Kick-off: laser cladding robot with table

Repair shops and tool makers want to lay wear-resistant metal on steel parts without a purpose-built gantry. We will offer a floor-mounted six-axis arm with a direct-diode cladding head, and a slotted table for the work. We plan 200 systems a year at a middle price, so cost matters but doesn't rule.

**Performance**
- Reach to the wrist centre 1.85 m; payload 12 kg.
- Three main axes at 175°/s; wrist axes at 360, 360 and 500°/s.
- A full turn at the base, and at least 100° of bare wrist tilt either way.
- The nozzle returns to a track within 0.5 mm.
- If power fails, the stretched arm holds its load.

**Limits**
- Arm without head and table: 320 kg at most. Floor space 700 × 550 mm, without the cell's plugs.
- The arm runs from 400 V drives in a separate cabinet and draws 3.4 kW.

**Interfaces**
- Tool flange to ISO 9409-1-40-4-M6.
- Table slots 14 mm to DIN 650, for steel plates up to 290 × 720 × 25 mm, about 41 kg.
- The cell's overhead boom brings 60 V at 70 A for a 2 kW diode source, cooling water at 4 bar, shield gas and powder.

**Environment**
Fine metal powder, spatter and heat thrown back from the melt. Powder must stay out of optics, gears and electrics. The operator must be able to change the protective glass without opening the optics or the water circuit.

**Making**
We are machine builders who buy in castings. Our mills have three axes, and we cannot grind gear teeth.

The designer's answer:

**What the stretched arm asks of each joint**

The worst static case is the arm held level with 12 kg at the flange. I estimate 38 kg for the lower arm, 47 for the elbow with its motors and 19 for forearm and wrist. About the shoulder that gives (38 × 0.4 + 47 × 0.9 + 19 × 1.4 + 12 × 1.9) × 9.81 = 1,050 N m. The elbow sees about 240 N m. The head's centre lies some 0.2 m from the wrist centre, so axes 4 and 5 hold 12 × 9.81 × 0.2 = 24 N m. Axis 6 holds about 9.

Axis 1 lifts nothing but has about 160 kg m² to turn.

**Where the motors go**

Reach comes from 150 mm of shoulder offset, a 900 mm lower arm, and a wrist 795 mm ahead of the elbow and 115 above it: 150 + 900 + 803 = 1,853 mm.

A parallel link could keep motor 3 down at the shoulder. That motor weighs 6.3 kg, so at the elbow it costs 6.3 × 9.81 × 0.9 = 56 N m, under 4% of the shoulder's rating. The link would save little and limit the elbow's swing. Motor 3 goes in the elbow.

Two motors in the wrist would avoid long shafts. At 3.15 kg each they weigh as much as half the payload, and they are 170 mm long. All three wrist motors therefore sit behind the forearm. One turns it, one drives a tube inside it, and one drives a rod inside that tube.

The lower arm stands on one side only, so the elbow can fold past it while the forearm stays in the plane of axis 1.

**Three heavy joints**

Each main axis uses a bought cycloidal reducer with its own main bearings. At an efficiency of 0.78:

- Axis 1: 8 N m × 147 × 0.78 = 917 N m, listed as 900. The 2,300 N m peak reaches 175°/s in about 0.3 s, with the rotor's and gears' own inertia counted.
- Axis 2: 12 × 161 × 0.78 = 1,507 N m against 1,050.
- Axis 3: 4 × 135 × 0.78 = 421 N m against 240.

At 175°/s these motors turn at about 4,290, 4,700 and 3,940 rpm, within their 5,000.

Reducers 1 and 3 are hollow, with their motors beside them, so the harness runs through them. A harness outside axis 1 would have to wrap round the base through a full turn.

**A stop that still allows a full turn**

A fixed tooth and a 25 mm pin at 157 mm radius would block 9° at either side of the meeting point, leaving ±171°. The tooth therefore stands on a dog that slides 10° each way in a groove of the base. Contact then comes at ±181°. Peak torque puts 14.6 kN on the pin. At a lever of about 68 mm that is 650 MPa, so the pin is heat-treated 42CrMo4 and is replaced after a run-on.

On axis 2, lugs of the lower arm meet a polyurethane sleeve on a 30 mm post. Drive and gravity together give 4,400 / 0.172 = 25.6 kN, or 260 MPa at the post's root.

**Wrist gears for a shop that can't grind teeth**

Axes 5 and 6 need 15.5:1 at a right angle inside a slim wrist. A bevel pair with a 17-tooth pinion would need a wheel of 264 teeth, 264 mm across even at module 1. A tapered two-start pinion, set 20 mm off the wheel's axis, needs 31 teeth on a 98 mm wheel.

Quenching would move flanks that we can't grind afterwards. Both members are therefore cut to size in steel supplied at 450 HB, and shims set the mesh. The price is an efficiency of about 0.62, acceptable behind 0.6 kW motors.

Axis 4 uses two spur stages, 98:13 and 98:14, or 52.8:1. Unground teeth would need 0.08 mm of backlash in each mesh, to take what hardening and boring move. That is 5.3′ at the forearm, or 0.57 mm where the nozzle stands its full 370 mm off the axis: more than the 0.5 mm allowed for everything. A gear maker therefore supplies pinion, layshaft and both wheels to our drawings with ground teeth, at a higher price, and 0.06 mm is enough. The large wheels are hardened at the teeth only and their bores ground afterwards. The layshaft runs on fixed centres; motor 4 has room round its pilot and is slid into mesh.

Gear teeth cap the wrist's continuous torque at 80, 45 and 15 N m, against needs of 24, 24 and 9.

**Castings that a three-axis mill can finish**

At 200 a year, sand patterns suit the links better than dies. The base is grey iron. Frame and lower arm are ductile iron, the arm hollow with 8 mm walls. The castings from the elbow outward are A356 aluminium, because the shoulder has to lift them.

Under its cover, the elbow is two castings joined at a flat face. In one piece, the forearm's seats would be out of a three-axis mill's reach. Two 80 × 110 × 16 bearings, 88 mm apart, carry the forearm. Forearm and payload pull with some 155 N m about the rear one, so the front one carries 155 / 0.088 = 1.8 kN.

Spur gears are hobbed (axis 4's come ready ground), most shafts turned, and plates laser-cut. The unground spur meshes of axes 5 and 6 have 0.06 mm of backlash, not the 0.08 they need; their teeth must be thinned before release.

The table is a grey iron box, open behind so that its pattern draws. Its top slots are 24 mm deep and, drain holes apart, leave at least 20 mm of iron under them.

**A closed head with one quick drawer**

The head is a box of aluminium plates on sealant, with side panels on foam gaskets. The diode stack hangs under a water block. A by-pass cools the copper nozzle: 300 W into 3 l/min warms the water by about 1.4 K.

The protective glass lies in a drawer below the lens. One screw frees it, while the lens keeps the box closed and the water pipes stay put. Three set screws centre the beam in the nozzle.

**Lines that wind with the wrist**

The arm's harness passes through axis 1, crosses to the lower arm in a closed conduit, and enters the elbow through axis 3. Power, water and gas for the head start at a manifold beside the elbow's nose. They hang in a loop, slide through a smooth 48 mm eye and run to the head's crown. Axes 4 and 6 draw on that loop as they wind the bundle.

**Assembly and service**

The frame receives reducer 1 and its cable tube, then drops onto the base. Motor 1, the shoulder drive and the lower arm follow. Elbow, forearm, wrist and head are each built on the bench and bolted on. The connector plate, the brake-release panel and most oil plugs are reached from outside; the two plugs of axis 3 lie under the elbow cover.

**Check against the brief**

- Reach: met, 1,853 mm. Payload: met for static load at the joints' continuous ratings; the tilting load on the three main bearings and the life of the wrist's gears and bearings are to be tested. The head itself is estimated at 10 kg.
- Speed: met for each axis alone, except that lifting the stretched arm at 175°/s can't be had within 3.4 kW: it takes 1,050 × 3.05 / 0.78 = 4.1 kW. Against motor 2's continuous 2.5 kW, that lift is also to be tested; should it fail, a larger motor must go in. Missed when axes 5 and 6 run at full speed in the adding sense: motor 6 would need about 5,500 rpm. May the controller slow them there, or should its 47:19 gears be changed?
- Full turn: met, stops at ±181°. Bare tilt: met, ±120°. With the head on, the controller keeps it clear of the forearm.
- Return within 0.5 mm: missed wherever the play acts freely. Axis 4 has 4.0′ of it: 0.23 mm at a 200 mm lever, and 0.43 mm where the nozzle stands its full 370 mm off that axis. The hypoid of axis 5 has 0.02 mm along its pinion, which adds 0.02 / 20 × 370 = 0.37 mm, and axis 6 an estimated 0.4: even at the shorter lever that makes 1.0 mm, without their spur gears. Axis 1 adds its reducer's play, which no weight takes up. The head's weight should hold the wrist's play to one side; how well is to be tested. The controller must therefore approach each track from the same side on every axis and run it the same way each time; the model's path still runs to and fro. What play all axes then leave at the nozzle has to be worked out.
- Holding without power: met, once the brakes have closed. Brake 2 holds 16 × 161 = 2,580 N m against 1,050; brake 3 holds 675 against 240; each wrist brake holds over twice its load.
- Arm mass: met on estimate, 284 kg. Floor space: met, 585 × 476 mm.
- 400 V: met. Draw of 3.4 kW: exceeded while the stretched arm is lifted at full speed, and further as axis 1 nears full speed at peak torque: 2,300 × 3.05 / 0.78 = 9.0 kW. The average in use is to be tested. May it draw more for such moments, or should the controller hold speeds and accelerations down until all drives together, losses included, stay within 3.4 kW?
- Flange: met, four M6 on a 40 mm circle, 25 mm pilot, 6 mm dowel. Table slots: met, 14 mm wide with heads 24 × 10. Plate size: met, though the longest plate overhangs the table by about 160 mm at each end.
- Power from the boom: met, 16 mm² cables and 100 A contacts for 70 A. Water and gas have their lines, but whether 4 bar drives enough water to carry off the stack's 60 × 70 − 2,000 = 2,200 W has to be worked out. The powder hoses run straight to the head; how they follow the wrist is to be tested.
- Powder sealing: to be tested. Spatter and heat: the nozzle is cooled, but the polyurethane gas hose leaves it bare, close to the melt, and needs a heat-proof sleeve that isn't in the model yet. Glass change: met.
- Price: not costed.

The weakest spot is the head's line bundle. Near the ends of axis 6 I expect it to bend on about 20 mm and twist some 460°, which will shorten its life. Programs should stay near the middle of that travel until a life test is done. A hose that bursts there would wet cables that carry 70 A, so the controller must keep axes 4 and 6 out of bends and twists tighter than hoses and cables allow; that travel has to be worked out.

The model below still has the wrist's full travel. It also lacks any limit on speeds and accelerations that keeps all drives together within 3.4 kW. Don't release the robot before the travel limit and the gas hose's sleeve are in and the spur teeth of axes 5 and 6 are thinned. The full-speed lift, axis 1's peak torque and the joint full speed of axes 5 and 6 wait for your answer, the lift also for motor 2's test.

design.py (build123d, millimetres) builds the pieces and their assembly, and ends with product, the parts list, where each made piece names the folder of its shop programs. Its other words: bodies: what moves as one, the first standing still; joins: how the copies of a body hold; joints: a tree, each at 0 in the pose drawn; couples: gears, screws, belts and cables; followers: pushed along until they touch; order: each copy with the way it comes from, and how far; show: about six seconds of the product at work; stands: false if it is held, hung or bolted down; mounted: what a wall, door or bench holds; pushed: stays until it is moved on; yearly: how many are made in a year; spec: the ratings, loads, sizes and flows of such a product; drives: what moves each axis; tools: tool points with their payload; harnesses: wires and cables with their ends, holds and runs, cut to length. Part 1 of 6:

FILE: design.py
"""Laser cladding robot: a six-axis arm of 1.85 m reach with a direct-diode head, and its slotted table.

Each link has its own frame: X forward, Y to the robot's left, Z up, as at the controller's zero."""
import math
from bisect import bisect
from collections import defaultdict, namedtuple
from functools import cache
from itertools import accumulate

from build123d import *


X, Y, Z = Vector(1, 0, 0), Vector(0, 1, 0), Vector(0, 0, 1)
ON_Z = (Align.CENTER, Align.CENTER, Align.MIN)
ALONG_X, ALONG_Y = Plane.YZ.location, Plane.ZX.location
UPRIGHT = Plane((0, 0, 0), x_dir=Z, z_dir=Y)  # rows run along Z and are parted square to Y
PITCH = {3: 0.5, 4: 0.7, 5: 0.8, 6: 1, 8: 1.25, 10: 1.5, 12: 1.75}
CLEAR = {3: 3.4, 4: 4.5, 5: 5.5, 6: 6.6, 8: 9, 10: 11, 12: 13.5}
STOCK, LEAD_IN = 3, 0.5  # machining stock on castings; chamfer at the mouth of a seat
SNUG, TIGHT, HUB_GRIP, CUP_GRIP = 0.01, 0.02, 0.03, 0.05  # interference: in a ball bearing, other bearing seats, ground hubs, light alloy on thin steel
PILOT_PLAY, SLIP, SHIM = 0.08, 0.03, 0.5  # a large milled pilot over size; play of a seat that slides or is bonded; the nominal shim, picked at assembly
DOWEL_PLAY, DOWEL_SLOT_L = 0.02, 8  # in the piece that slides onto two dowels

# A machined feature at each of its spots, open toward "out". A "face" is cleared for its depth above the spot;
# a "seat" (H7), "room", "drill", "blind", "sink", "ream", "pin" (reamed, blind), "tap" (blind) and "thread" (through) go down from it.
Cut = namedtuple("Cut", "kind spots out d depth pitch", defaults=[None])
Gear = namedtuple("Gear", "module teeth shift start end thinning")
Motor = namedtuple("Motor", "side length flange pilot shaft shaft_length circle screw stator stack")
Reducer = namedtuple("Reducer", "carrier body flange flange_from flange_to case_to length hollow")


def polar(r, angle, centre=(0, 0)):
    return centre[0] + r * math.cos(math.radians(angle)), centre[1] + r * math.sin(math.radians(angle))


def oblong(x0, x1, y0, y1, r=0):
    return [(x0, y0, r), (x1, y0, r), (x1, y1, r), (x0, y1, r)]


def ring(centre, axis, circle, count, first=0):
    """Spots on a bolt circle about X, Y or Z."""
    plane = {"X": Plane.YZ, "Y": Plane.ZX, "Z": Plane.XY}[axis]
    return [tuple(Vector(centre) + plane.from_local_coords(polar(circle / 2, first + 360 * k / count))) for k in range(count)]


def moved(spots, by):
    return [tuple(Vector(spot) + by) for spot in spots]


def some(cut, *numbers):
    return cut._replace(spots=[cut.spots[k] for k in numbers])


def steps(start, *lengths):
    """Points (radius, z) of a stepped round: each (diameter, z) runs on from the one before."""
    ends = [start, *(z for _, z in lengths)]
    return [point for (d, z), before in zip(lengths, ends) for point in ((d / 2, before), (d / 2, z))]


def pilot_gland(motor, spots, out):
    """The recess round a motor's pilot, in which its flange squeezes an O-ring of 1.5 mm cord by a fifth."""
    return Cut("room", spots, out, motor.pilot + 4, 1.2)


def tip(gear):
    return gear.module * (gear.teeth + 2 + 2 * gear.shift)


def centres(a, b):
    return a.module * (a.teeth + b.teeth) / 2


# ---------------------------------------------------------------- axes
SHOULDER_X, SHOULDER_Z, LOWER_ARM, ELBOW_RISE, FOREARM, FLANGE_X = 150, 445, 900, 115, 795, 85
# The bare arm's ranges; the controller keeps the head clear of the forearm
RANGES = [(-180, 180), (-95, 155), (-180, 75), (-400, 400), (-120, 120), (-400, 400)]
POSE = Q1, Q2, Q3, Q4, Q5, Q6 = -54, 1, 24, -84, -75, 61

# ---------------------------------------------------------------- bought drives
MOTOR_1 = Motor(112, 286, 12, 95, 24, 60, 130, 8, 96, 140)
MOTOR_2 = Motor(142, 150, 12, 130, 24, 50, 165, 10, 126, 56)
MOTOR_3 = Motor(110, 123, 10, 70, 14, 30, 125, 6, 102, 56)  # a short, wide frame: its 4 N m ask 12.5 kPa of the air gap
WRIST_MOTOR = Motor(71, 170, 8, 60, 14, 30, 75, 5, 56, 80)
REDUCER_1 = Reducer(176, 212, 250, 24, 46, 66, 74, 60)
REDUCER_2 = Reducer(204, 240, 280, 38, 60, 80, 90, 0)
REDUCER_3 = Reducer(126, 160, 190, 25, 43, 55, 56, 45)
RATIO_1, RATIO_2, RATIO_3 = 36.75, 161, 36.5

# ---------------------------------------------------------------- spur gears
# Teeth are thinned by so much: ahead of a reducer; ahead of a hypoid pair and on axis 4.
# Each mesh of axis 4 has 0.06 of backlash, or 0.08 of room between its fixed centres: more than boring (0.025) and the run-out of ground teeth (0.02) take.
# Its two wheels are hardened at the teeth only, and bear 990 of 1200 MPa at 80 N m. The play, 4.0 minutes at the forearm, is 0.23 mm at a lever of 200
COARSE, FINE = 0.08, 0.03
PINION_1, CENTRE_1 = Gear(2, 22, 0, 0, 19, COARSE), Gear(2, 88, 0, 80, 97, COARSE)
PINION_3, CENTRE_3 = Gear(1.5, 20, 0, 0, 14, COARSE), Gear(1.5, 74, 0, 59, 71, COARSE)
PINION_4, LAY_WHEEL = Gear(1, 13, 0.4, 40, 50, FINE), Gear(1, 98, -0.4, 8, 17, FINE)
LAY_PINION, GEAR_4 = Gear(1.25, 14, 0.4, 53, 71, FINE), Gear(1.25, 98, -0.4, 0, 16, FINE)
PINION_5, GEAR_5 = Gear(1.5, 19, 0, 27, 38, FINE), Gear(1.5, 57, 0, 0, 11, FINE)
PINION_6, GEAR_6 = Gear(1.5, 19, 0, 12, 22, FINE), Gear(1.5, 47, 0, 12, 22, FINE)
TUBE_GEAR, ROD_GEAR = Gear(1.5, 31, 0, 0, 11, FINE), Gear(1.5, 31, 0, 12, 23, FINE)
SIDE_GEAR_5, SIDE_GEAR_6 = Gear(1.5, 31, 0, 21, 32, FINE), Gear(1.5, 31, 0, 8, 19, FINE)  # the first slides through the rod gear as the wrist goes on

# ---------------------------------------------------------------- base
DRUM_R, DRUM_H, DECK_Z, BASE_SEAT_Z = 180, 104, 54, 72
BOX_X, BOX_Y, BOX_Z, BOX_WALL_X, SWING_R = -240, 100, 168, -186, 172
FEET, FOOT_R, FOOT_H = [(205, 0), (-78, 198), (-78, -198)], 40, 24
DOG_R, DOG_W, DOG_Z, DOG_HALF, DOG_PLAY = 147, 30, 88, 14, 10
HOUSING_W, HOUSING_H, HOUSING_L, HOUSING_WALL, HOUSING_Z = 177.8, 152.4, 55, 4.76, 85
PLATE_T, LID_T, CONNECTOR_T = 3.04, 1.9, 6.35
PANEL_X, PANEL_HOLES = -209, [(0, -70), (0, 70)]
BUTTONS = [(0, -58 + 16 * k) for k in range(6)]
SMB_AT, SMB_SIZE, SMB_HOLES = (-14, 100), (112, 66), [(u, v) for u in (-51, 51) for v in (-28, 28)]
BRAKE_BOARD, BOARD_T, STANDOFF = (32, 150), 1.6, 10
POWER_SOCKET, SIGNAL_SOCKET, BATTERY_AT, EARTH_AT = (-20, -32), (58, -28), (6, 36), (-56, 20)  # on the connector plate
CLIP_REACH, CLIP_WALL, CLIP_GRIP = {6: 13, 13: 19, 16: 19, 22: 22}, 2.8, 2.2  # from the eye of each size to its screw
SIZE_6B, SIZE_16B = 70, 103  # heavy-duty connector housings, EN 175301-801: the pitch of their screws
HOOD_SPOTS = {size: [(u, v) for u in (-16, 16) for v in (-size / 2, size / 2)] for size in (SIZE_6B, SIZE_16B)}
BASE_PILOT = Cut("seat", [(0, 0, BASE_SEAT_Z + 4)], Z, REDUCER_1.carrier + PILOT_PLAY, 4)
BASE_FACE = Cut("face", BASE_PILOT.spots, Z, 216, 5)
CARRIER_1_BOLTS = Cut("drill", ring((0, 0, DECK_Z), "Z", 140, 10, 18), -Z, CLEAR[12], BASE_SEAT_Z - DECK_Z + 7)
DECK_FACE = Cut("face", [(0, 0, DECK_Z)], -Z, 272, 5)
FLOOR_RECESS = Cut("room", [(0, 0, 0)], -Z, 336, 8)
FLOOR_SCREWS = Cut("tap", ring((0, 0, 8), "Z", 318, 6, 30), -Z, 6, 13)
FOOT_FACES = Cut("face", [(x, y, FOOT_H) for x, y in FEET], Z, 34, 5)
FOOT_HOLES = Cut("drill", FOOT_FACES.spots, Z, 18, FOOT_H)  # for M16 floor bolts
BASE_CLIP = Cut("tap", [(-122, CLIP_REACH[16], DECK_Z)], -Z, 6, 12)
LID_SCREWS = Cut("tap", [(x, y, BOX_Z) for x in (-228, -172) for y in (-88, 88)], Z, 5, 10)
HOUSING_SCREWS = Cut("tap", [(BOX_X, y, HOUSING_Z + z) for y in (-75, 75) for z in (-62, 62)], -X, 6, 14)
SMB_POSTS = Cut("tap", [(BOX_WALL_X, SMB_AT[0] + u, SMB_AT[1] + v) for u, v in SMB_HOLES], -X, 3, 7)
SMB_FACES = Cut("face", SMB_POSTS.spots, -X, 22, 4)
EARTH_BAR, EARTH_BAR_AT = (12, 84, 14), (62, HOUSING_Z)  # on a bare milled seat
EARTH_BAR_SEAT = oblong(EARTH_BAR_AT[0] - 10, EARTH_BAR_AT[0] + 10, HOUSING_Z - 48, HOUSING_Z + 48, 9.6)
EARTH_BAR_HOLES = [(0, -36), (0, 36)]
EARTH_BAR_SCREWS = Cut("tap", [(BOX_WALL_X, EARTH_BAR_AT[0], HOUSING_Z + v) for _, v in EARTH_BAR_HOLES], -X, 5, 10)
# The oil of axis 1 drains through a port in the reducer's carrier, past an O-ring, to a plug in the side of the base
DRAIN_AT, DRAIN_Y, DRAIN_Z = polar(76, 108), 158, 63
DRAIN_GLAND = Cut("room", [(*DRAIN_AT, BASE_SEAT_Z)], Z, 14, 1.5)
DRAIN_DROP = Cut("drill", DRAIN_GLAND.spots, Z, 6, BASE_SEAT_Z - DRAIN_Z)
DRAIN_FACE = Cut("face", [(DRAIN_AT[0], DRAIN_Y, DRAIN_Z)], Y, 20, 22)
DRAIN_WAY = Cut("blind", DRAIN_FACE.spots, Y, 9, 87)
DRAIN_PLUG = Cut("tap", DRAIN_FACE.spots, Y, 10, 11, 1)

# ---------------------------------------------------------------- frame
BELL_R, WAIST_R, SKIRT_Z, DISC_R, DISC_BACK = 141, 110, 108, 172, -38
FRAME_SEAT_Z = BASE_SEAT_Z + REDUCER_1.flange_to
MOTOR_1_ANGLE, MOTOR_1_Z, MOTOR_2_Y, HUB_2_Y = 166, 232, 46, -62
MOTOR_1_AT = polar(centres(PINION_1, CENTRE_1), MOTOR_1_ANGLE)
CASE_2_Y = HUB_2_Y + REDUCER_2.flange_to
STOP_R, STOP_ANGLE, STOP_Z, STOP_END_Z = 157, 8, 196, 122  # the stop pin hangs from the middle of the neck's chin
GEAR_ROOM_Z, CABLE_PORT_Z, FRAME_EAR = 174, 232, (2, 388)
NECK_BOSS, RIM_PAD = (30, 294), (80, 134)  # a round boss under the disc; the angles between which its rim is raised
NECK_PORTS, PORT_R = [(0, 268), (122, 250)], 19  # the harness leaves by the first; the second bears the core, and is plugged
BELL_FACE = Cut("face", [(0, 0, SKIRT_Z)], -Z, 300, 6)
BELL_ROOM = Cut("room", BELL_FACE.spots, -Z, 254, FRAME_SEAT_Z - SKIRT_Z)
BELL_PILOT = Cut("seat", [(0, 0, FRAME_SEAT_Z)], -Z, REDUCER_1.body + PILOT_PLAY, 22)
CASE_1_BOLTS = Cut("tap", ring((0, 0, FRAME_SEAT_Z), "Z", 232, 12), -Z, 10, 21)
BELL_VENTS = Cut("drill", [(*CASE_1_BOLTS.spots[k][:2], 140) for k in (2, 4, 8, 10)], -Z, CLEAR[6], 34)  # four case bolt holes run through, outside the O-ring
SEAL_1_FACE = Cut("face", [(0, 0, GEAR_ROOM_Z + 1)], -Z, 92, 3)
SEAL_1_SEAT = Cut("seat", SEAL_1_FACE.spots, -Z, 80, 8.5)
# The stop pin bears the drive's peak torque at 650 MPa. In a run-on it bends at 40 kN, which spares base and reducer, and is then replaced.
STOP_HOLE = Cut("pin", [(*polar(STOP_R, STOP_ANGLE), STOP_Z)], -Z, 25, 54)
MOTOR_1_FACE = (-190, -43, -52, 104)
MOTOR_1_PILOT = Cut("seat", [(*MOTOR_1_AT, MOTOR_1_Z)], Z, MOTOR_1.pilot, 4)
MOTOR_1_GLAND = pilot_gland(MOTOR_1, MOTOR_1_PILOT.spots, Z)
PINION_1_ROOM = Cut("room", [(*MOTOR_1_AT, MOTOR_1_Z - 4)], Z, 51, 79)  # close round the pinion, as the pedestal narrows under it
MOTOR_1_SCREWS = Cut("tap", ring(MOTOR_1_PILOT.spots[0], "Z", MOTOR_1.circle, 4, 45), Z, 8, 15)
DISC_FACE = Cut("face", [(SHOULDER_X, DISC_BACK, SHOULDER_Z)], -Y, 2 * DISC_R + 4, 5)
DISC_ROOM = Cut("room", DISC_FACE.spots, -Y, 284, CASE_2_Y - DISC_BACK)
DISC_PILOT = Cut("seat", [(SHOULDER_X, CASE_2_Y, SHOULDER_Z)], -Y, REDUCER_2.body + PILOT_PLAY, 22)
CASE_2_BOLTS = Cut("tap", ring(DISC_PILOT.spots[0], "Y", 261, 12, 15), -Y, 12, 21)
# Past either end of the range, a lug of the lower arm meets a polyurethane sleeve on a pressed-in post. Each lug's face is radial and spans the sleeve,
# so the lever is 172 mm: the drive's 3300 N m and 1100 N m of gravity give 26 kN, 19 MPa in the sleeve and 260 MPa in the post
POST_R, POST_ANGLE, OVERRUN, SLEEVE_D, SLEEVE_L = 175, 221, 2, 63, 50
POST_AT = polar(POST_R, POST_ANGLE, (SHOULDER_X, SHOULDER_Z))
POST_FACE = Cut("face", [(POST_AT[0], DISC_BACK, POST_AT[1])], -Y, SLEEVE_D + 3, 5)
POST_HOLE = Cut("seat", POST_FACE.spots, -Y, 30, 45)
MOTOR_2_FACE = Cut("face", [(SHOULDER_X, MOTOR_2_Y, SHOULDER_Z)], Y, 236, 6)
MOTOR_2_PILOT = Cut("seat", MOTOR_2_FACE.spots, Y, MOTOR_2.pilot + PILOT_PLAY, 4)
MOTOR_2_GLAND = pilot_gland(MOTOR_2, MOTOR_2_FACE.spots, Y)
MOTOR_2_SCREWS = Cut("thread", ring(MOTOR_2_FACE.spots[0], "Y", MOTOR_2.circle, 4, 45), Y, 10, 16)
BELL_PLUG_FACE = Cut("face", [(0, 108, 164)], Y, 20, 20)
BELL_PLUG = Cut("thread", BELL_PLUG_FACE.spots, Y, 10, 12, 1)
DISC_PLUGS = Cut("thread", ring(MOTOR_2_FACE.spots[0], "Y", 196, 2, 12), Y, 10, 16, 1)
BRACKET_FACE = Cut("face", [(66, -34, 232)], -Y, 78, 6)
BRACKET_SCREWS = Cut("tap", [(54, -34, 232), (80, -34, 232)], -Y, 6, 12)
BRACKET_Z, BRACKET_CLIPS = 252, (-104, -160)  # both clips lie beyond the stop post, where a straight driver reaches them
CONDUIT_BORE, CONDUIT_D = 16, 22  # a closed corrugated conduit covers the harness from inside the neck to inside the lower arm

# ---------------------------------------------------------------- lower arm
ARM_MID, ARM_WALL, HUB_3_Y = -110, 8, -91
ARM_ROWS = [(*row, 5, ARM_MID) for row in [
    (-118, -118, 118, -130, -70), (20, -116, 120, -130, -68), (65, -99, 123, -130, -66), (112, -72, 126, -130, -60), (170, -56, 130, -130, -46),
    (230, -54, 127, -130, -42), (350, -56, 114, -130, -44), (540, -62, 93, -131, -54), (690, -70, 78, -132, -59),
    (785, -76, 76, -134, -86), (880, -78, 78, -135, -91), (978, -78, 78, -135, -91)]]
ARM_ENDS = dict(start=(118, "z"), end=(78, "z"), at=UPRIGHT)
WINDOW_AT, WINDOW_Y = (8, 460), -47
SCALLOPS, ARM_LUGS, ARM_BOSS_Z = [(-8, 194), (80, 194)], [(-42, 705), (44, 705)], 335
STOP_LUG, STOP_LUG_Y = [(128, 0, 4), (188, 0, 4), (186, 20, 8), (168, 40, 8), (128, 30, 6)], DISC_BACK - 4  # along its face from axis 2, and behind it
ARM_RIB = oblong(-52, 56, 678, 690, 4)  # across the inner face, under the lugs
HUB_2_PILOT = Cut("seat", [(0, HUB_2_Y + 4, 0)], Y, REDUCER_2.carrier + PILOT_PLAY, 4)
HUB_2_FACE = Cut("face", HUB_2_PILOT.spots, Y, 228, 8)
HUB_3_PILOT = Cut("seat", [(0, HUB_3_Y + 4, LOWER_ARM)], Y, REDUCER_3.carrier + PILOT_PLAY, 4)
HUB_3_FACE = Cut("face", HUB_3_PILOT.spots, Y, 150, 6)
HUB_2_RIM = Cut("face", [(0, -132, 0)], -Y, 194, 6)
HUB_3_RIM = Cut("face", [(0, -137, LOWER_ARM)], -Y, 150, 6)
HUB_2_FLOOR = Cut("face", [(0, -80, 0)], -Y, 148, 5)
HUB_3_FLOOR = Cut("face", [(0, -104, LOWER_ARM)], -Y, 108, 5)
CARRIER_2_BOLTS = Cut("drill", ring(HUB_2_FLOOR.spots[0], "Y", 125, 12), -Y, CLEAR[12], 25)
CARRIER_3_BOLTS = Cut("drill", ring(HUB_3_FLOOR.spots[0], "Y", 88, 6, 30), -Y, CLEAR[10], 20)
HUB_2_SCREWS = Cut("thread", ring(HUB_2_RIM.spots[0], "Y", 168, 6), -Y, 6, 14)
HUB_3_SCREWS = Cut("thread", ring(HUB_3_RIM.spots[0], "Y", 125, 4, 45), -Y, 5, 12)
ARM_HOLES = [Cut("drill", [(x, y, z) for x, z in ARM_LUGS + SCALLOPS], out, CLEAR[6], 28) for y, out in ((-50, Y), (-134, -Y))]  # they hold the casting on the mill
ARM_PLUGS = [(x, y, z) for spots, depths in ((ARM_LUGS, (-125, -64)), (SCALLOPS, (-123, -59))) for x, z in spots for y in depths]  # they close those holes again
WINDOW_FACE = Cut("face", [(WINDOW_AT[0], WINDOW_Y, WINDOW_AT[1])], Y, 94, 5)
WINDOW_SCREWS = Cut("thread", ring(WINDOW_FACE.spots[0], "Y", 66, 2), Y, 5, 15)
ARM_EARTH_FACE = Cut("face", [(WINDOW_AT[0], -116, WINDOW_AT[1])], Y, 22, 4)  # the arm's earth screw, behind the window
ARM_EARTH = Cut("thread", moved(ARM_EARTH_FACE.spots, Y * -16), -Y, 5, 16)

# ---------------------------------------------------------------- elbow
NOTCH_Z = 14  # under the gear chamber, ahead of the lobe that holds motor 3
ELBOW_OUTLINE = [(-164, 292, 40), (-196, 94, 40), (-178, 38, 14), (-150, 52, -5), (-112, -128, 60), (52, -168, 80), (114, -84, 50), (100, NOTCH_Z, -10), (224, 38, 40), (190, 262, 48)]
ELBOW_FRONT = (0, 0, 0, 0, 0, 0.1, 0.45, 0, 1, 0)  # how far each side draws back toward the nose
ELBOW_NEAR, ELBOW_FAR = [(88, 4, 22), (122, 27, 58)], [(-36, 2, 6), (-54, 18, 22)]  # y, inset, draw-back
ELBOW_EDGE, ELBOW_CORNER = 10, 14  # radius of the facets' edges; the least radius of a corner
ELBOW_PANEL = [(-130, 52, 16), (-94, -104, 30), (30, -134, 44), (66, -80, 30), (50, 44, 30), (14, 112, 16)]  # raised over motor 3
ELBOW_PAD = [(-183, 152, 6), (-192, 98, 6), (-168, 90, 6), (-158, 152, 6)]  # a shoulder on the cover's rear facet
ELBOW_WALL, COVER_WALL, GASKET_T, COVER_GAP = 7, 4.5, 1, 2
FOAM_FREE = 1.5  # the foam gaskets are cut so much thicker than their gaps, which squeezes them by a third
WALL_X, MOTOR_X, JOINT_X, STEP_X, CHAMBER_X, NOSE_X, NOSE_R = 98, 100, 114, 157, 180, 300, 80
BOSS_R, BOSS_Y, MOTOR_3_Y, MOTOR_3_ANGLE = 108, -80, -5, 210
CASE_3_Y = HUB_3_Y + REDUCER_3.flange_to
MOTOR_3_AT = polar(centres(PINION_3, CENTRE_3), MOTOR_3_ANGLE)[::-1]
AXIS_4 = (0, ELBOW_RISE)
LAY_ANGLE, MOTOR_4_ANGLE, MOTOR_5_ANGLE, MOTOR_6_ANGLE = 57, 48, -27, 100
LAY_AT = polar(centres(LAY_PINION, GEAR_4), LAY_ANGLE, AXIS_4)
WRIST_MOTORS_AT = [polar(centres(PINION_4, LAY_WHEEL), MOTOR_4_ANGLE, LAY_AT), polar(centres(PINION_5, GEAR_5), MOTOR_5_ANGLE, AXIS_4),
                   polar(centres(PINION_6, GEAR_6), MOTOR_6_ANGLE, AXIS_4)]
PILLARS, PILLAR_H = [(34, -92), (12, 44)], 100
RIM_SPOTS, RIM_SEAT_Y = [(56, 261), (-150, 268), (-182, 96), (-68, -127)], -37  # the cover's rim is screwed on from the far side
PILLAR_BOSS_H = 10  # the second pillar stands over the oil of axis 3: its boss leaves 9 mm of wall under the drill's point
CLIP_POST, CLIP_POST_H = (-74, 8), 40
JOINT_SPOTS, DOWEL_SPOTS = [(97, 60), (97, 152), (16, 37), (56, 39), (12, 248), (-28, 228)], [(80, 40), (-8, 240)]
BOSS_FACE = Cut("face", [(0, BOSS_Y, 0)], -Y, 2 * BOSS_R + 4, 8)
BOSS_ROOM = Cut("room", BOSS_FACE.spots, -Y, 194, CASE_3_Y - BOSS_Y)
BOSS_PILOT = Cut("seat", [(0, CASE_3_Y, 0)], -Y, REDUCER_3.body + PILOT_PLAY, 14)
CASE_3_BOLTS = Cut("tap", ring(BOSS_PILOT.spots[0], "Y", 176, 12, 15), -Y, 8, 19)
CASE_3_VENTS = Cut("drill", [CASE_3_BOLTS.spots[k] for k in (0, 1, 3, 9, 11)], -Y, 6.8, 30)  # five run through, outside the O-ring
GEAR_3_ROOM = Cut("room", [(0, -34, 0)], -Y, 130, 17)
PINION_3_ROOM = Cut("room", [(MOTOR_3_AT[0], MOTOR_3_Y - 3.5, MOTOR_3_AT[1])], Y, 37, 28.5)
SEAL_3_SEAT = Cut("seat", [(0, -17, 0)], -Y, 62, 8.5)
TUBE_3_HOLE = Cut("room", [(0, -8.5, 0)], -Y, 48, 7)
BUFFER_3_FACE = Cut("face", [(98, BOSS_Y, 75)], -Y, 52, 8)
BUFFER_3_SCREW = Cut("tap", BUFFER_3_FACE.spots, -Y, 10, 20)
MOTOR_3_PILOT = Cut("seat", [(MOTOR_3_AT[0], MOTOR_3_Y, MOTOR_3_AT[1])], Y, MOTOR_3.pilot, 3.5)
MOTOR_3_PLACE, MOTOR_3_FACE = Pos(MOTOR_3_PILOT.spots[0]) * ALONG_Y * Rot(0, 0, MOTOR_3_ANGLE), (-MOTOR_3.side / 2 - 1, MOTOR_3.side / 2 + 1) * 2
MOTOR_3_GLAND = pilot_gland(MOTOR_3, MOTOR_3_PILOT.spots, Y)
BOSS_PLUG_FACE = Cut("face", [(46, MOTOR_3_Y, -20), (-24, MOTOR_3_Y, 44)], Y, 22, 5)  # drain and filler
BOSS_PLUG = Cut("thread", BOSS_PLUG_FACE.spots, Y, 10, 12, 1)
MOTOR_3_SCREWS = Cut("tap", ring(MOTOR_3_PILOT.spots[0], "Y", MOTOR_3.circle, 4, MOTOR_3_ANGLE + 45), Y, 6, 14)
POST_TAPS = Cut("tap", [(x, 0, z) for x, z in (PILLARS[0], CLIP_POST)], Y, 6, 14)
RIM_SEATS = Cut("face", [(x, RIM_SEAT_Y, z) for x, z in RIM_SPOTS], -Y, 14, 18)
RIM_HOLES = Cut("drill", RIM_SEATS.spots, -Y, CLEAR[6], STOCK - RIM_SEAT_Y)
RIM_TAPS = Cut("tap", [(x, GASKET_T, z) for x, z in RIM_SPOTS], -Y, 6, 14)
PILLAR_BOSS_FACE = Cut("face", [(PILLARS[1][0], PILLAR_BOSS_H, PILLARS[1][1])], Y, 28, STOCK)
PILLAR_BOSS_TAP = POST_TAPS._replace(spots=PILLAR_BOSS_FACE.spots)
WRIST_MOTOR_PILOTS = Cut("seat", [(JOINT_X, *at) for at in WRIST_MOTORS_AT], X, WRIST_MOTOR.pilot, JOINT_X - WALL_X + 1)
WRIST_MOTOR_BORES = [some(WRIST_MOTOR_PILOTS, 1, 2), some(WRIST_MOTOR_PILOTS, 0)._replace(kind="room", d=WRIST_MOTOR.pilot + 0.4)]  # motor 4 slides into mesh
WRIST_MOTOR_FACES = Cut("face", [(MOTOR_X, *at) for at in WRIST_MOTORS_AT], -X, 89, 4)
WRIST_MOTOR_GLANDS = pilot_gland(WRIST_MOTOR, WRIST_MOTOR_FACES.spots, -X)
WRIST_MOTOR_SCREWS = Cut("thread", [s for at in WRIST_MOTOR_PILOTS.spots for s in ring(at, "X", WRIST_MOTOR.circle, 4, 45)], X, 5, JOINT_X - MOTOR_X)
# The layshaft runs on fixed centres. Its front seat, beside the pinion, is bored in one set-up with the forearm's seats and the dowels, and its rear seat
# with the mating dowels. That places the pinion within 0.025, and nothing is left to set
LAY_REAR_SEAT = Cut("seat", [(JOINT_X, *LAY_AT)], X, 24 - SNUG, 6)
LAY_RELIEF = Cut("room", moved(LAY_REAR_SEAT.spots, X * -LAY_REAR_SEAT.depth), X, 21, 3.5)
ROD_ROOM = Cut("room", [(JOINT_X, *AXIS_4)], X, 28, 11)
JOINT_HOLES = Cut("drill", [(JOINT_X, *at) for at in JOINT_SPOTS], X, CLEAR[8], JOINT_X - WALL_X)
WALL_DOWELS = Cut("ream", [(JOINT_X, *at) for at in DOWEL_SPOTS], X, 6, 9)
PILLAR_FACES = Cut("face", [(x, PILLAR_H, z) for x, z in PILLARS], -Y, 34, 4)
COVER_SEATS = Cut("face", [(x, PILLAR_H + 6, z) for x, z in PILLARS], Y, 14, 3)
PILLAR_HOLES = Cut("drill", COVER_SEATS.spots, Y, CLEAR[6], 6)
CHEEK_SCREWS = Cut("thread", [(x, ELBOW_NEAR[1][0], z) for x, z in ((-23, 235), (-5, 128))], Y, 6, 9)  # holes for the user's equipment, closed by screws
JOINT_BOLTS = Cut("tap", JOINT_HOLES.spots, -X, 8, 17)
JOINT_DOWELS = Cut("ream", WALL_DOWELS.spots, -X, 6, 9)
EARS, EAR_X = [(-70, 168), (-65, 56)], JOINT_X + 16  # two more bolts clamp the far wall of the gear chamber, from outside
EAR_BOLTS = Cut("tap", [(JOINT_X, *at) for at in EARS], X, 8, 17)
EAR_HOLES = Cut("drill", EAR_BOLTS.spots, -X, CLEAR[8], EAR_X - JOINT_X + STOCK)
CHAMBER_FACES = [Cut("face", [(CHAMBER_X, *AXIS_4)], -X, 128, 4), Cut("face", [(CHAMBER_X, *LAY_AT)], -X, 26, 4)]
REAR_SEAT = Cut("seat", [(CHAMBER_X, *AXIS_4)], -X, 110 - TIGHT, 16)
LAY_FRONT_SEAT = Cut("seat", [(CHAMBER_X, *LAY_AT)], -X, 18 - HUB_GRIP, 12.5)
NOSE_FACE = Cut("face", [(NOSE_X, *AXIS_4)], X, 134, 5)
NOSE_SEAT = Cut("seat", NOSE_FACE.spots, X, 110 - TIGHT, 32)
# The gear chamber is filled to its plug with the forearm 45 degrees down, as it works: the lay wheel then dips 11 mm into its 0.9 litres, the gear of axis 6 24 mm
CHAMBER_PLUG_FACE = Cut("face", [(140, 101, 126)], Y, 20, 14)
CHAMBER_PLUG = Cut("thread", CHAMBER_PLUG_FACE.spots, Y, 10, 21, 1)
PLUG_WINDOW = CHAMBER_PLUG_FACE._replace(d=18, depth=20)  # in the cover
CHAMBER_DRAIN_FACE = Cut("face", [(148, -52, 48)], -Y, 20, 8)  # in the far wall, at the floor of the chamber when the forearm is level
CHAMBER_DRAIN = Cut("thread", CHAMBER_DRAIN_FACE.spots, -Y, 10, 12, 1)
MANIFOLD_AT = (240, -NOSE_R - 2, ELBOW_RISE)  # on the far side of the nose, outside the lower arm's sweep
MANIFOLD = Plane(MANIFOLD_AT, x_dir=-X, z_dir=-Y).location
MANIFOLD_SIZE, MANIFOLD_HOLES, MANIFOLD_GRIP = (54, 76, 30), [(-16, -27), (-16, 27)], 23
MANIFOLD_PORTS = [(13, -24), (13, 24), (13, 0), (-13, 0)]  # water in and out, gas, current
GUIDE_EYE, GUIDE_BORE, GUIDE_RIM, GUIDE_FOOT, GUIDE_SPOTS = (62, 76), 48, 14, 10, [(-15, 16), (15, 16)]  # the eye through which the head's lines slide
GUIDE_SLEEVE = 12  # steel sleeves in its foot bear the screws
MANIFOLD_FACE = Cut("face", [MANIFOLD_AT], -Y, 96, STOCK)
MANIFOLD_SCREWS = Cut("tap", [tuple((MANIFOLD * Pos(at)).position) for at in MANIFOLD_HOLES], MANIFOLD_FACE.out, 6, 14)

# ---------------------------------------------------------------- forearm
TAIL_X, WRIST_X, JOURNAL_D = 176, 625, 80
FRONT_BEARING_X = NOSE_X - NOSE_SEAT.depth
TRACK_SEAT_D = JOURNAL_D + 1  # the journal steps up, so that front bearing and seal track slide free to their seats
FOREARM_JOURNALS = [*steps(TAIL_X, (JOURNAL_D, FRONT_BEARING_X - 4)),
                    *steps(FRONT_BEARING_X - 2, (JOURNAL_D + TIGHT, FRONT_BEARING_X + 17), (TRACK_SEAT_D, NOSE_X + 2), (116, WRIST_X - 15), (300, WRIST_X))]
WRIST_SECTION = [(92, -44), (80, -60), (-78, -60), (-90, -44), (-90, 26), (-68, 61), (70, 61), (92, 34)]  # y, z of the flange's corners
WRIST_SPOTS = [(-68, 40), (68, 40), (-71, -47), (71, -47)]
TAIL_SEAT = Cut("seat", [(TAIL_X, 0, 0)], -X, 47 - TIGHT, 12)
GEAR_4_SCREWS = Cut("tap", ring((TAIL_X, 0, 0), "X", 64, 8), -X, 6, 16)
# A lip seal on the tube and one on the rod, at either end, keep the oil of the elbow and of the wrist out of the forearm.
# The tube's bearings lie on the dry side, sealed and greased for life
TUBE_SEAL, ROD_SEAL = (30, 50, 7), (12.7, 17.46, 2.4)  # shaft, outside, width
TUBE_SEAL_SEAT = Cut("seat", [(WRIST_X, 0, 0)], X, TUBE_SEAL[1], TUBE_SEAL[2] + LEAD_IN)
TUBE_BEARING_X, WAVE_WASHER = WRIST_X - 21, (39.2, 46.6, 0.6, 2.2)  # bore, outside, sheet and fitted height; free, it stands 3.9 high
TUBE_SEAL_X, FRONT_FLOOR_X = WRIST_X - TUBE_SEAL_SEAT.depth, TUBE_BEARING_X - WAVE_WASHER[3] - SHIM
FRONT_SEAT = Cut("seat", [(TUBE_SEAL_X, 0, 0)], X, 47 + SLIP, TUBE_SEAL_X - FRONT_FLOOR_X)  # this bearing floats on the wave washer
WRIST_HOLES = Cut("drill", [(WRIST_X, *at) for at in WRIST_SPOTS], X, CLEAR[8], 16)
WRIST_DOWELS = Cut("ream", [(WRIST_X, y, 5) for y in (-79, 79)], X, 6, 9)  # they fix the centres of the gears that mesh across this joint
WRIST_SEAL = [(-80, -51, 29), (80, -51, 29), (56, 54, 24), (-56, 54, 24)]  # middle of the O-ring's groove
ROD_D, ROD_FROM, ROD_TO, PIN_FROM_END = ROD_SEAL[0], 104, 671, 6
TUBE_D, TUBE_WALL, TUBE_FROM, TUBE_TO, SPIGOT = 23.812, 2, 190, TUBE_BEARING_X - 2, 26
GEAR_5_X, TUBE_GEAR_X, NEEDLE_OD, CUP_DEPTH = 131, 646, ROD_SEAL[1], 16

# ---------------------------------------------------------------- wrist, about its centre
FORK_X, FORK_FLOOR_X, BARREL_R, FORK_TOP, FORK_BOTTOM = WRIST_X - FOREARM, -128, 70, 90, -84
FORK_TIERS = [(FORK_X - STOCK, WRIST_SECTION), (-148, WRIST_SECTION),
              (-124, [(95, -26), (66, -54), (-54, -54), (-77, -28), (-77, 24), (-44, 58), (62, 58), (95, 24)]),
              (-80, [(102, -24), (64, -57), (-50, -57), (-86, -22), (-86, 22), (-44, 58), (62, 58), (102, 22)]),
              (-26, [(108, -24), (62, -60), (-48, -60), (-85, -22), (-85, 22), (-46, 60), (62, 60), (108, 22)])]
FORK_POCKET, FORK_POCKET_Y = oblong(-138, -96, 33, 80, 10), 68  # in both facets on the cover's side
SLOT_HALF, SLOT_END, SEAL_Y, TRUNNION_Y, BARREL_FLOOR = 19, 142, 29, 79, -60
FLANGE_WAY_HALF = 28  # outside the barrel the slot widens, so that the flange's disc tilts into both its ends
TILT_BEARING, WHEEL_BEARING, PINION_BEARING = (25, 47, 15), (25, 52, 20.6), (15, 42, 19)  # bore, outside, width
WORM_STARTS, WHEEL_TEETH, HYPOID_OFFSET, FLANK_ANGLE = 2, 31, 20, 30
HYPOID_PLAY, HYPOID_CHROME = 0.04, 0.01  # the play as cut; the chrome on the pinion's two flanks takes half of it
WORM_TIP, WORM_MID, WORM_HEEL, WORM_R, WORM_TAPER = 27, 37, 46, 6.6, 12  # the thread's ends and middle, from axis 5; its pitch cone there
WORM_TOOTH, ADDENDUM, DEDENDUM = 2.05, 1.15, 1.4
(WHEEL_R, WHEEL_RIM_Y), (WHEEL_HUB_R, WHEEL_TOE_Y) = (49, 49.2), (32, 45.1)
WHEEL_SEAT_Y, TILT_WHEEL_BACK, TURN_WHEEL_BACK = 54, 62, 57
HYPOID_RATIO, WORM_Y = WHEEL_TEETH / WORM_STARTS, math.sqrt(centres(TUBE_GEAR, SIDE_GEAR_5) ** 2 - HYPOID_OFFSET ** 2)
COVER_CIRCLE, CAP_CIRCLE = 128, 66
FORK_FACE = Cut("face", [(0, FORK_TOP, 0)], Y, 2 * BARREL_R + 3, 19)
# The barrel's bore steps down, so that each lip seal drops free to its own lead-in and is pressed home on a shoulder
FORK_BORE = Cut("seat", FORK_FACE.spots, Y, 116, FORK_TOP - 30)
UPPER_SEAL_SEAT = Cut("seat", [(0, 30, 0)], Y, 114, 9)
SLOT_BORE = Cut("room", [(0, 21, 0)], Y, 112.2, 41)
LOWER_SEAL_SEAT = Cut("seat", [(0, -20, 0)], Y, 110, 9)
FORK_SCREWS = Cut("tap", ring(FORK_FACE.spots[0], "Y", COVER_CIRCLE, 8, 22.5), Y, 5, 9)
CAP_FACE = Cut("face", [(0, FORK_BOTTOM, 0)], -Y, 100, 5)
CAP_SEAT = Cut("seat", CAP_FACE.spots, -Y, WHEEL_BEARING[1] - TIGHT, BARREL_FLOOR + 2 - FORK_BOTTOM)
CAP_SCREWS = Cut("tap", ring(CAP_FACE.spots[0], "Y", CAP_CIRCLE, 4, 45), -Y, 5, 11)
FORK_BOLTS = Cut("tap", [(FORK_X, *at) for at in WRIST_SPOTS], -X, 8, 17)
FORK_DOWELS = WRIST_DOWELS._replace(spots=moved(WRIST_DOWELS.spots, X * -FOREARM), out=-X)
WORM_FACES = Cut("face", [(FORK_FLOOR_X, y, -HYPOID_OFFSET) for y in (WORM_Y, -WORM_Y)], -X, 50, 4)
WORM_SEATS = Cut("seat", WORM_FACES.spots, -X, PINION_BEARING[1] - TIGHT, PINION_BEARING[2] - 0.2)  # the ring stands proud, so that its keepers clamp it
NEEDLE_SEATS = Cut("seat", moved(WORM_FACES.spots, X * WORM_SEATS.depth), -X, 26 - CUP_GRIP, 58 - WORM_SEATS.depth)
WORM_WAYS = Cut("drill", moved(WORM_FACES.spots, X * 58), -X, 22, 34)
KEEPER_SCREWS = Cut("tap", [(FORK_FLOOR_X, side * y, z) for side in (1, -1) for y, z in (polar(25.5, a, (WORM_Y, -HYPOID_OFFSET)) for a in (80, 215))], -X, 5, 11)
KEEPER_FACES = Cut("face", KEEPER_SCREWS.spots, -X, 21, 4)
ROD_END_ROOM = Cut("room", [(FORK_FLOOR_X - 2, 0, 0)], -X, 28, 9)
FORK_PLUG_FACE = Cut("face", [(-86, 28, 56)], Z, 18, 8)
FORK_PLUG = Cut("thread", FORK_PLUG_FACE.spots, Z, 10, 10, 1)  # the wrist's filler
TILT_R, TILT_HALF, TILT_HUB_D, MITRE_SEAT = 50, 30.5, 58, 27  # a shim lies between each mitre gear and its seat
TILT_FRONT_SEAT = Cut("seat", [(TILT_R + 1, 0, 0)], X, 47 - TIGHT, TILT_R + 1 - MITRE_SEAT)
TILT_ROOM = Cut("room", [(MITRE_SEAT, 0, 0)], X, 44.5, 20)
TILT_REAR_SEAT = Cut("seat", [(-TILT_R - 1, 0, 0)], -X, 32 - TIGHT, 26)
TILT_WAY = Cut("room", [(-25, 0, 0)], -X, 27, 9)
WHEEL_SCREWS = Cut("tap", ring((0, 0, WHEEL_SEAT_Y), "Z", 46, 8), Z, 5, 11)
TOOL_SCREWS = Cut("thread", ring((0, 0, FLANGE_X), "Z", 40, 4, 45), Z, 6, 12)  # ISO 9409-1-40-4-M6
TOOL_DOWEL = Cut("ream", [(0, 20, FLANGE_X)], Z, 6, 7)

# ---------------------------------------------------------------- zero marks
# A pair of drilled dots lines up at each axis's zero, which tells the controller the resolver's turn
MARKS = {name: [Cut("blind", [spot], out, 3, 2.5) for spot, out in dots] for name, dots in {
    "Base": [((0, -150, DRUM_H + 1), Z)],
    "Frame": [((0, -BELL_R - 1, 114), -Y), ((SHOULDER_X, DISC_BACK - 1, SHOULDER_Z - 148), -Y)],
    "Lower arm": [((0, -63, -111), -Z), ((0, -91, LOWER_ARM + 73), Z)],
    "Elbow housing": [((0, BOSS_Y - 1, 102), -Y)],
    "Forearm housing": [((NOSE_X - 5, 0, ELBOW_RISE + 63), Z)],
    "Forearm": [((NOSE_X + 7, 0, 54), Z)],
    "Wrist fork": [((0, 24, BARREL_R + 1), Z), ((BARREL_R + 1, 29, 0), X)],
    "Tilt housing": [((0, -TILT_R - 1, 14), -Y)],
    "Flange shaft": [((26, 0, FLANGE_X - 6), X)]}.items()}

# ---------------------------------------------------------------- laser head, about the wrist centre
HEAD_TOP, HEAD_BOTTOM, HEAD_W, HEAD_DEPTH, BEAM_X = 80, -222, 166, 130, 208
THICK, THIN, FRONT_T, PANEL_T, ADAPTER_T, CHEEK = 12.7, 6.35, 7.94, 1.9, 16, 36
BRACKET_X = FLANGE_X + ADAPTER_T
SPINE_X = BRACKET_X + THIN
DECK_X = SPINE_X + THICK
FRONT_X = DECK_X + HEAD_DEPTH
HEAD_HALF = HEAD_W / 2 - PANEL_T - GASKET_T  # the side panels lap over spine, front and decks on a gasket
DECK_LEVELS, PANEL_LEVELS = (HEAD_TOP - THICK / 2, HEAD_BOTTOM + THICK / 2), (HEAD_TOP - 90, HEAD_BOTTOM + 90)
DECK_SPOTS, SPINE_SPOTS = ([(side * y, z) for z in DECK_LEVELS for side in (-1, 1)] for y in (42, 20))
PANEL_SPOTS = [(x, z) for z in DECK_LEVELS for x in (DECK_X + 26, FRONT_X - 26)] + [(x, z) for z in PANEL_LEVELS for x in (DECK_X - FRONT_T / 2, FRONT_X + FRONT_T / 2)]
ADAPTER_SPOTS, HEAD_DOWELS = [polar(36, 90 * k + 45) for k in range(4)], [(-36, 0), (36, 0)]
HOOD_AT, DRIER_AT, PURGE_AT = (157, -22), (133, 60), (11, -112)
STACK_SIZE, COOLER, COOLER_X = (38, 70, 110), (52, 70, 32), 7
WATER_SPOTS, STACK_SPOTS = [(0, -21), (0, 21)], [(-11, 0), (11, 0)]
POWDER_INLETS, PIPE_R, JACKET_GAP = [(24, -26), (24, 26)], 29, 30
POWDER_SPOTS, COOLING_SPOTS = ([polar(PIPE_R, side * angle) for side in (-1, 1)] for angle in (90, JACKET_GAP))
LENS_TUBE_SPOTS, SET_ANGLES = [polar(31, a) for a in (0, 120, 240)], (60, 180, 300)
NOZZLE_Z, NOZZLE_D, NOZZLE_H, CAP_H, CAP_SPIGOT = -252, 68, 33, 21, 2
CAP_SPOTS = [polar(23, 90 * k) for k in range(4)]
G_QUARTER = (13.157, 1.337)  # G1/4 ports

# ---------------------------------------------------------------- table
TABLE_AT, TABLE_TURN, TABLE_L, TABLE_W, TABLE_H = (-804, -336), 6, 550, 400, 500
TABLE_SLAB, TABLE_LEDGE, TABLE_RIB_X = 46, 112, 165
TOP_SLOTS, SIDE_SLOTS, T_SLOT = (-120, -40, 40, 120), (160, 400), (14, 24, 14, 10)  # DIN 650: throat, width, their depths
TOP_DRAINS = Cut("drill", [(x, y, TABLE_H + STOCK) for x in (-70, 60, 194) for y in TOP_SLOTS[::2]], Z, CLEAR[6], TABLE_SLAB + 8)  # also hold it on the mill
SIDE_DRAINS = TOP_DRAINS._replace(spots=[(x, -TABLE_W / 2 - STOCK, z) for x in (-230, 0, 230) for z in SIDE_SLOTS], out=-Y)
TABLE_HOLES = [*(drain._replace(kind="blind", d=18, depth=34) for drain in (TOP_DRAINS, SIDE_DRAINS)), TOP_DRAINS, SIDE_DRAINS,
               Cut("drill", [(x, y, TABLE_LEDGE - 36) for x, y, _ in TOP_DRAINS.spots], -Z, CLEAR[6], 37)]
TABLE_EARTH = Cut("tap", [(-200, -TABLE_W / 2, 470)], -Y, 6, 14)  # for the cell's earth lead
WORK_PLATE, WORK_AT = (290, 720, 25), (60, 2)
BEAD_W, BEAD_H, BEAD_PITCH = 8, 1.2, 44  # the crossed tracks that are already clad on the plate


# ================================================================ modelling helpers
def row_outline(x, y0, y1, z0, z1, n, mid, slope, side):
    """The outline across X at x: y0 to y1 wide at height mid, z0 to z1 high. n: 2 an ellipse, 3 full, 6 nearly square; (above, below) if they differ. Both halves lean in from mid by slope, the draft."""
    y, half, edges = (y0 + y1) / 2, (y1 - y0) / 2, []
    for high, power in zip((z1 - mid, z0 - mid), n if isinstance(n, tuple) else (n, n)):
        if abs(high) < 1e-6:
            edges.append(Edge.make_line((x, y1, mid), (x, y0, mid)))
            continue
        lean = min(slope * abs(high), 0.6 * half)
        turns = [k * math.pi / 400 for k in range(401)]
        rise = [abs(math.sin(t)) ** (2 / power) if 0 < k < 400 else 0 for k, t in enumerate(turns)]
        fine = [Vector(x, y + (half - lean * r) * math.copysign(abs(math.cos(t)) ** (2 / power), math.cos(t)), mid + high * r) for t, r in zip(turns, rise)]
        run = [0, *accumulate((b - a).length for a, b in zip(fine, fine[1:]))]
        spots = [(bisect(run, s := run[-1] * k / 12) - 1, s) for k in range(1, 12)]
        points = [fine[0], *(fine[i] + (fine[i + 1] - fine[i]) * ((s - run[i]) / (run[i + 1] - run[i])) for i, s in spots), fine[-1]]
        ways = [Vector(0, -lean, way * high).normalized() * (run[-1] / 12) for way in (1, -1)]
        edges.append(Edge.make_spline(points, ways, parameters=list(range(13)), scale=False))
    return Wire([edges[side < 0], Edge.make_line((x, y0, mid), (x, y1, mid))] if side else edges)


def rounded(s, depth, how):
    """Rows that close the end s over depth: a "dome", a barrel about "y" or "z" (which narrows at its tip, for draft), or "flat" with an edge of that radius."""
    x, y0, y1, z0, z1, n, mid = s
    y, out = (y0 + y1) / 2, []
    for f in (0.12, 0.2, 0.3, 0.4, 0.5, 0.6, 0.7, 0.8, 0.87, 0.93, 0.97, 0.99, 1):
        fy, fz = {"dome": (f, f), "y": (1, f), "z": (f, 1 - (1 - f) ** 4 * 1.3), "flat": (1, 1)}[how]
        edge = abs(depth) * (1 - f) * (how == "flat")
        out.append((x + depth * (1 - math.sqrt(1 - f * f)), y + (y0 - y) * fy + edge, y + (y1 - y) * fy - edge, mid + (z0 - mid) * fz + edge, mid + (z1 - mid) * fz - edge, n, mid))
    return out

def even(rows):
    """Rows at even steps, on curves that pass through the given ones and never overshoot them: a loft through uneven sections bulges."""
    flat = [(*r[:5], *(r[5] if isinstance(r[5], tuple) else (r[5], r[5])), r[6]) for r in rows]
    steps = [math.hypot(b[0] - a[0], max(abs(v - u) for u, v in zip(a[1:5], b[1:5]))) for a, b in zip(flat, flat[1:])]
    rates = [[(v - u) / h for u, v in zip(a, b)] for a, b, h in zip(flat, flat[1:], steps)]
    slopes = [rates[0], *([2 * p * q / (p + q) if p * q > 0 else 0 for p, q in zip(a, b)] for a, b in zip(rates, rates[1:])), rates[-1]]
    out, count = [], min(max(round(sum(steps) / 15), 20), 40)
    for i in range(count):
        s, k = i * sum(steps) / (count - 1), 0
        while k < len(steps) - 1 and s > steps[k]:
            s, k = s - steps[k], k + 1
        t, h = s / steps[k], steps[k]
        r = [(1 + 2 * t) * (1 - t) ** 2 * a + t * (1 - t) ** 2 * h * p + t * t * (3 - 2 * t) * b + t * t * (t - 1) * h * q for a, b, p, q in zip(flat[k], flat[k + 1], slopes[k], slopes[k + 1])]
        out.append((*r[:5], (r[5], r[6]), r[7]))
    return out


def laid(rows, wall, start, end, past):
    rows = [(*r[:5], r[5] if len(r) > 5 else 2.5, r[6] if len(r) > 6 else (r[3] + r[4]) / 2) for r in rows]
    if wall:
        slope = lambda k, i: (rows[min(k + 1, len(rows) - 1)][i] - rows[max(k - 1, 0)][i]) / (rows[min(k + 1, len(rows) - 1)][0] - rows[max(k - 1, 0)][0])
        rows = [(r[0], *(r[i] + wall * math.hypot(1, slope(k, i)) * (1 if i % 2 else -1) for i in range(1, 5)), *r[5:]) for k, r in enumerate(rows)]
    for way, how in ((1, start), (-1, end)):
        first, rest = (rows[0], rows[1:]) if way > 0 else (rows[-1], rows[-2::-1])
        first = (first[0] + way * (wall if how else -past * bool(wall)), *first[1:])
        rows = ((rounded(first, way * max(how[0] - wall, 1), how[1]) if how else [first]) + rest)[::way]
    return even(rows)


def body(rows, wall=0.0, start=None, end=None, side=0, past=1.0, draft=1.5, at=Plane.XY):
    """A smooth solid along X through rows (x, y0, y1, z0, z1, n, mid); n and mid may be left off; mid = z0 (a flat bottom) is for solid bodies with square or dome ends only.
    start, end: (depth, "dome", "y", "z" or "flat") closes that end inside the first or last x, round or with an edge radius, and the next row lies further in than depth; None cuts it square and leaves it open.
    With wall: the room inside, which runs past an open end. side: 1 or -1 gives only what lies above or below mid; a room then reaches 1 past it, so that a half shell is the one less the other. at: where X, Y and Z lie."""
    rows = [(*r[:6], r[6] - side * bool(wall)) for r in laid(rows, wall, start, end, past)]
    near = [(rows[max(k - 1, 0)], rows[min(k + 1, len(rows) - 1)]) for k in range(len(rows))]
    steep = [min(math.hypot(1, max(abs(b[1] - a[1]), abs(b[2] - a[2])) / (b[0] - a[0])), 4) for a, b in near]
    return Solid.make_loft([at * row_outline(*r, math.tan(math.radians(draft)) * s, side) for r, s in zip(rows, steep)])


def corners(points):
    """Each corner (x, y) or (x, y, radius) of a closed outline as (start, middle, end, centre) of its arc."""
    found = []
    for a, b, c in zip(points[-1:] + points[:-1], points, points[1:] + points[:1]):
        at, r = Vector(b[:2]), abs(b[2]) if len(b) > 2 else 0
        if not r:
            found.append((at, at, at, None))
            continue
        u, v = (Vector(a[:2]) - at).normalized(), (Vector(c[:2]) - at).normalized()
        half, inward = math.acos(u.dot(v)) / 2, (u + v).normalized()
        centre = at + inward * (r / math.sin(half))
        found.append((at + u * (r / math.tan(half)), centre - inward * r, at + v * (r / math.tan(half)), centre))
    return found


def outline(points):
    """The face inside an outline of lines and rounded corners."""
    turns, edges = corners(points), []
    for (start, middle, end, centre), following in zip(turns, turns[1:] + turns[:1]):
        if centre is not None:
            edges.append(Edge.make_three_point_arc(start, middle, end))
        edges.append(Edge.make_line(end, following[0]))
    return Face(Wire(edges))


def inset(points, by, extra=None):
    """An anticlockwise outline with each side moved in; a hollow corner has a negative radius, and extra moves single sides further."""
    sides = []
    for k, (a, b) in enumerate(zip(points, points[1:] + points[:1])):
        normal = Vector(a[1] - b[1], b[0] - a[0]).normalized()
        sides.append((normal.X, normal.Y, normal.dot(Vector(a[:2])) + by + (extra[k] if extra else 0)))
    return [((c * e - b * f) / (a * e - b * d), (a * f - c * d) / (a * e - b * d), point[2] - by)
            for (a, b, c), (d, e, f), point in zip(sides[-1:] + sides[:-1], sides, points)]


def prism(points, start, end, plane=Plane.XY):
    return Solid.extrude(plane.offset(start) * outline(points), plane.z_dir * (end - start))


def drafted(points, start, end, draft, plane=Plane.XY):
    """A pad that narrows from start to end by the draft angle."""
    top = inset(points, abs(end - start) * math.tan(math.radians(draft)))
    return Solid.make_loft([plane.offset(level) * outline(shape).outer_wire() for shape, level in ((points, start), (top, end))], ruled=True)


def spun(points, place=Location()):
    """The solid of revolution of an outline (radius, z) about the place's z."""
    return Solid.revolve(Plane.XZ * outline(points), 360, Axis.Z).transform_shape(Plane(place).reverse_transform)


def cone(r0, z0, r1, z1, place=Location()):
    return spun([(0, z0), (r0, z0), (r1, z1), (0, z1)], place)


def about_y(x=0, z=0):
    return Pos(x, 0, z) * ALONG_Y


def about_x(y=0, z=0):
    return Pos(0, y, z) * ALONG_X


def turned(outer, inner=None, edge=LEAD_IN):
    """The closed outline of a turned piece, from its outside and its bore (both with z rising); square outer corners are chamfered."""
    points, found = outer + (inner[::-1] if inner else [(0, outer[-1][1]), (0, outer[0][1])]), []
    for a, b, c in zip(points[-1:] + points[:-1], points, points[1:] + points[:1]):
        u, v = Vector(a[:2]) - Vector(b[:2]), Vector(c[:2]) - Vector(b[:2])
        if b[0] and len(b) == 2 and u.cross(v).Z < 0 and abs(u.dot(v)) < 1e-6 and min(u.length, v.length) > 1.9 * edge:
            found += [(b[0] + edge * w.X, b[1] + edge * w.Y) for w in (u.normalized(), v.normalized())]
        else:
            found.append(b)
    return found


def gear_blank(outer, inner=None):
    return turned(outer, inner, 0.3)


def cutter(cut):
    """The outline (radius, z) of what one machined feature takes away."""
    r, depth, point = cut.d / 2, cut.depth, math.tan(math.radians(20))
    core = r - (cut.pitch or PITCH.get(cut.d, 0)) / 2
    under = depth + 6 * (r - core)
    return {"face": [(0, depth), (r, depth), (r, 0), (0, 0)],
            "seat": [(0, 0), (r + LEAD_IN, 0), (r, -LEAD_IN), (r, -depth), (0, -depth)],
            "blind": [(0, 0), (r, 0), (r, -depth), (0, -depth - 0.6 * r)],
            "pin": [(0, 0), (r, 0), (r, -depth), (r - 0.25, -depth), (0, -depth - 0.6 * (r - 0.25))],
            "sink": [(0, 0), (2.04 * r, 0), (r, -1.04 * r), (r, -depth), (0, -depth)],
            "ream": [(0, 0), (r, 0), (r, -depth), (r - 0.1, -depth), (r - 0.1, -depth - 1), (0, -depth - 1 - r * point)],
            "tap": [(0, 0), (r, 0), (r, -depth), (core, -depth), (core, -under), (0, -under - core * point)],
            }.get(cut.kind, [(0, 0), (r, 0), (r, -depth), (0, -depth)])
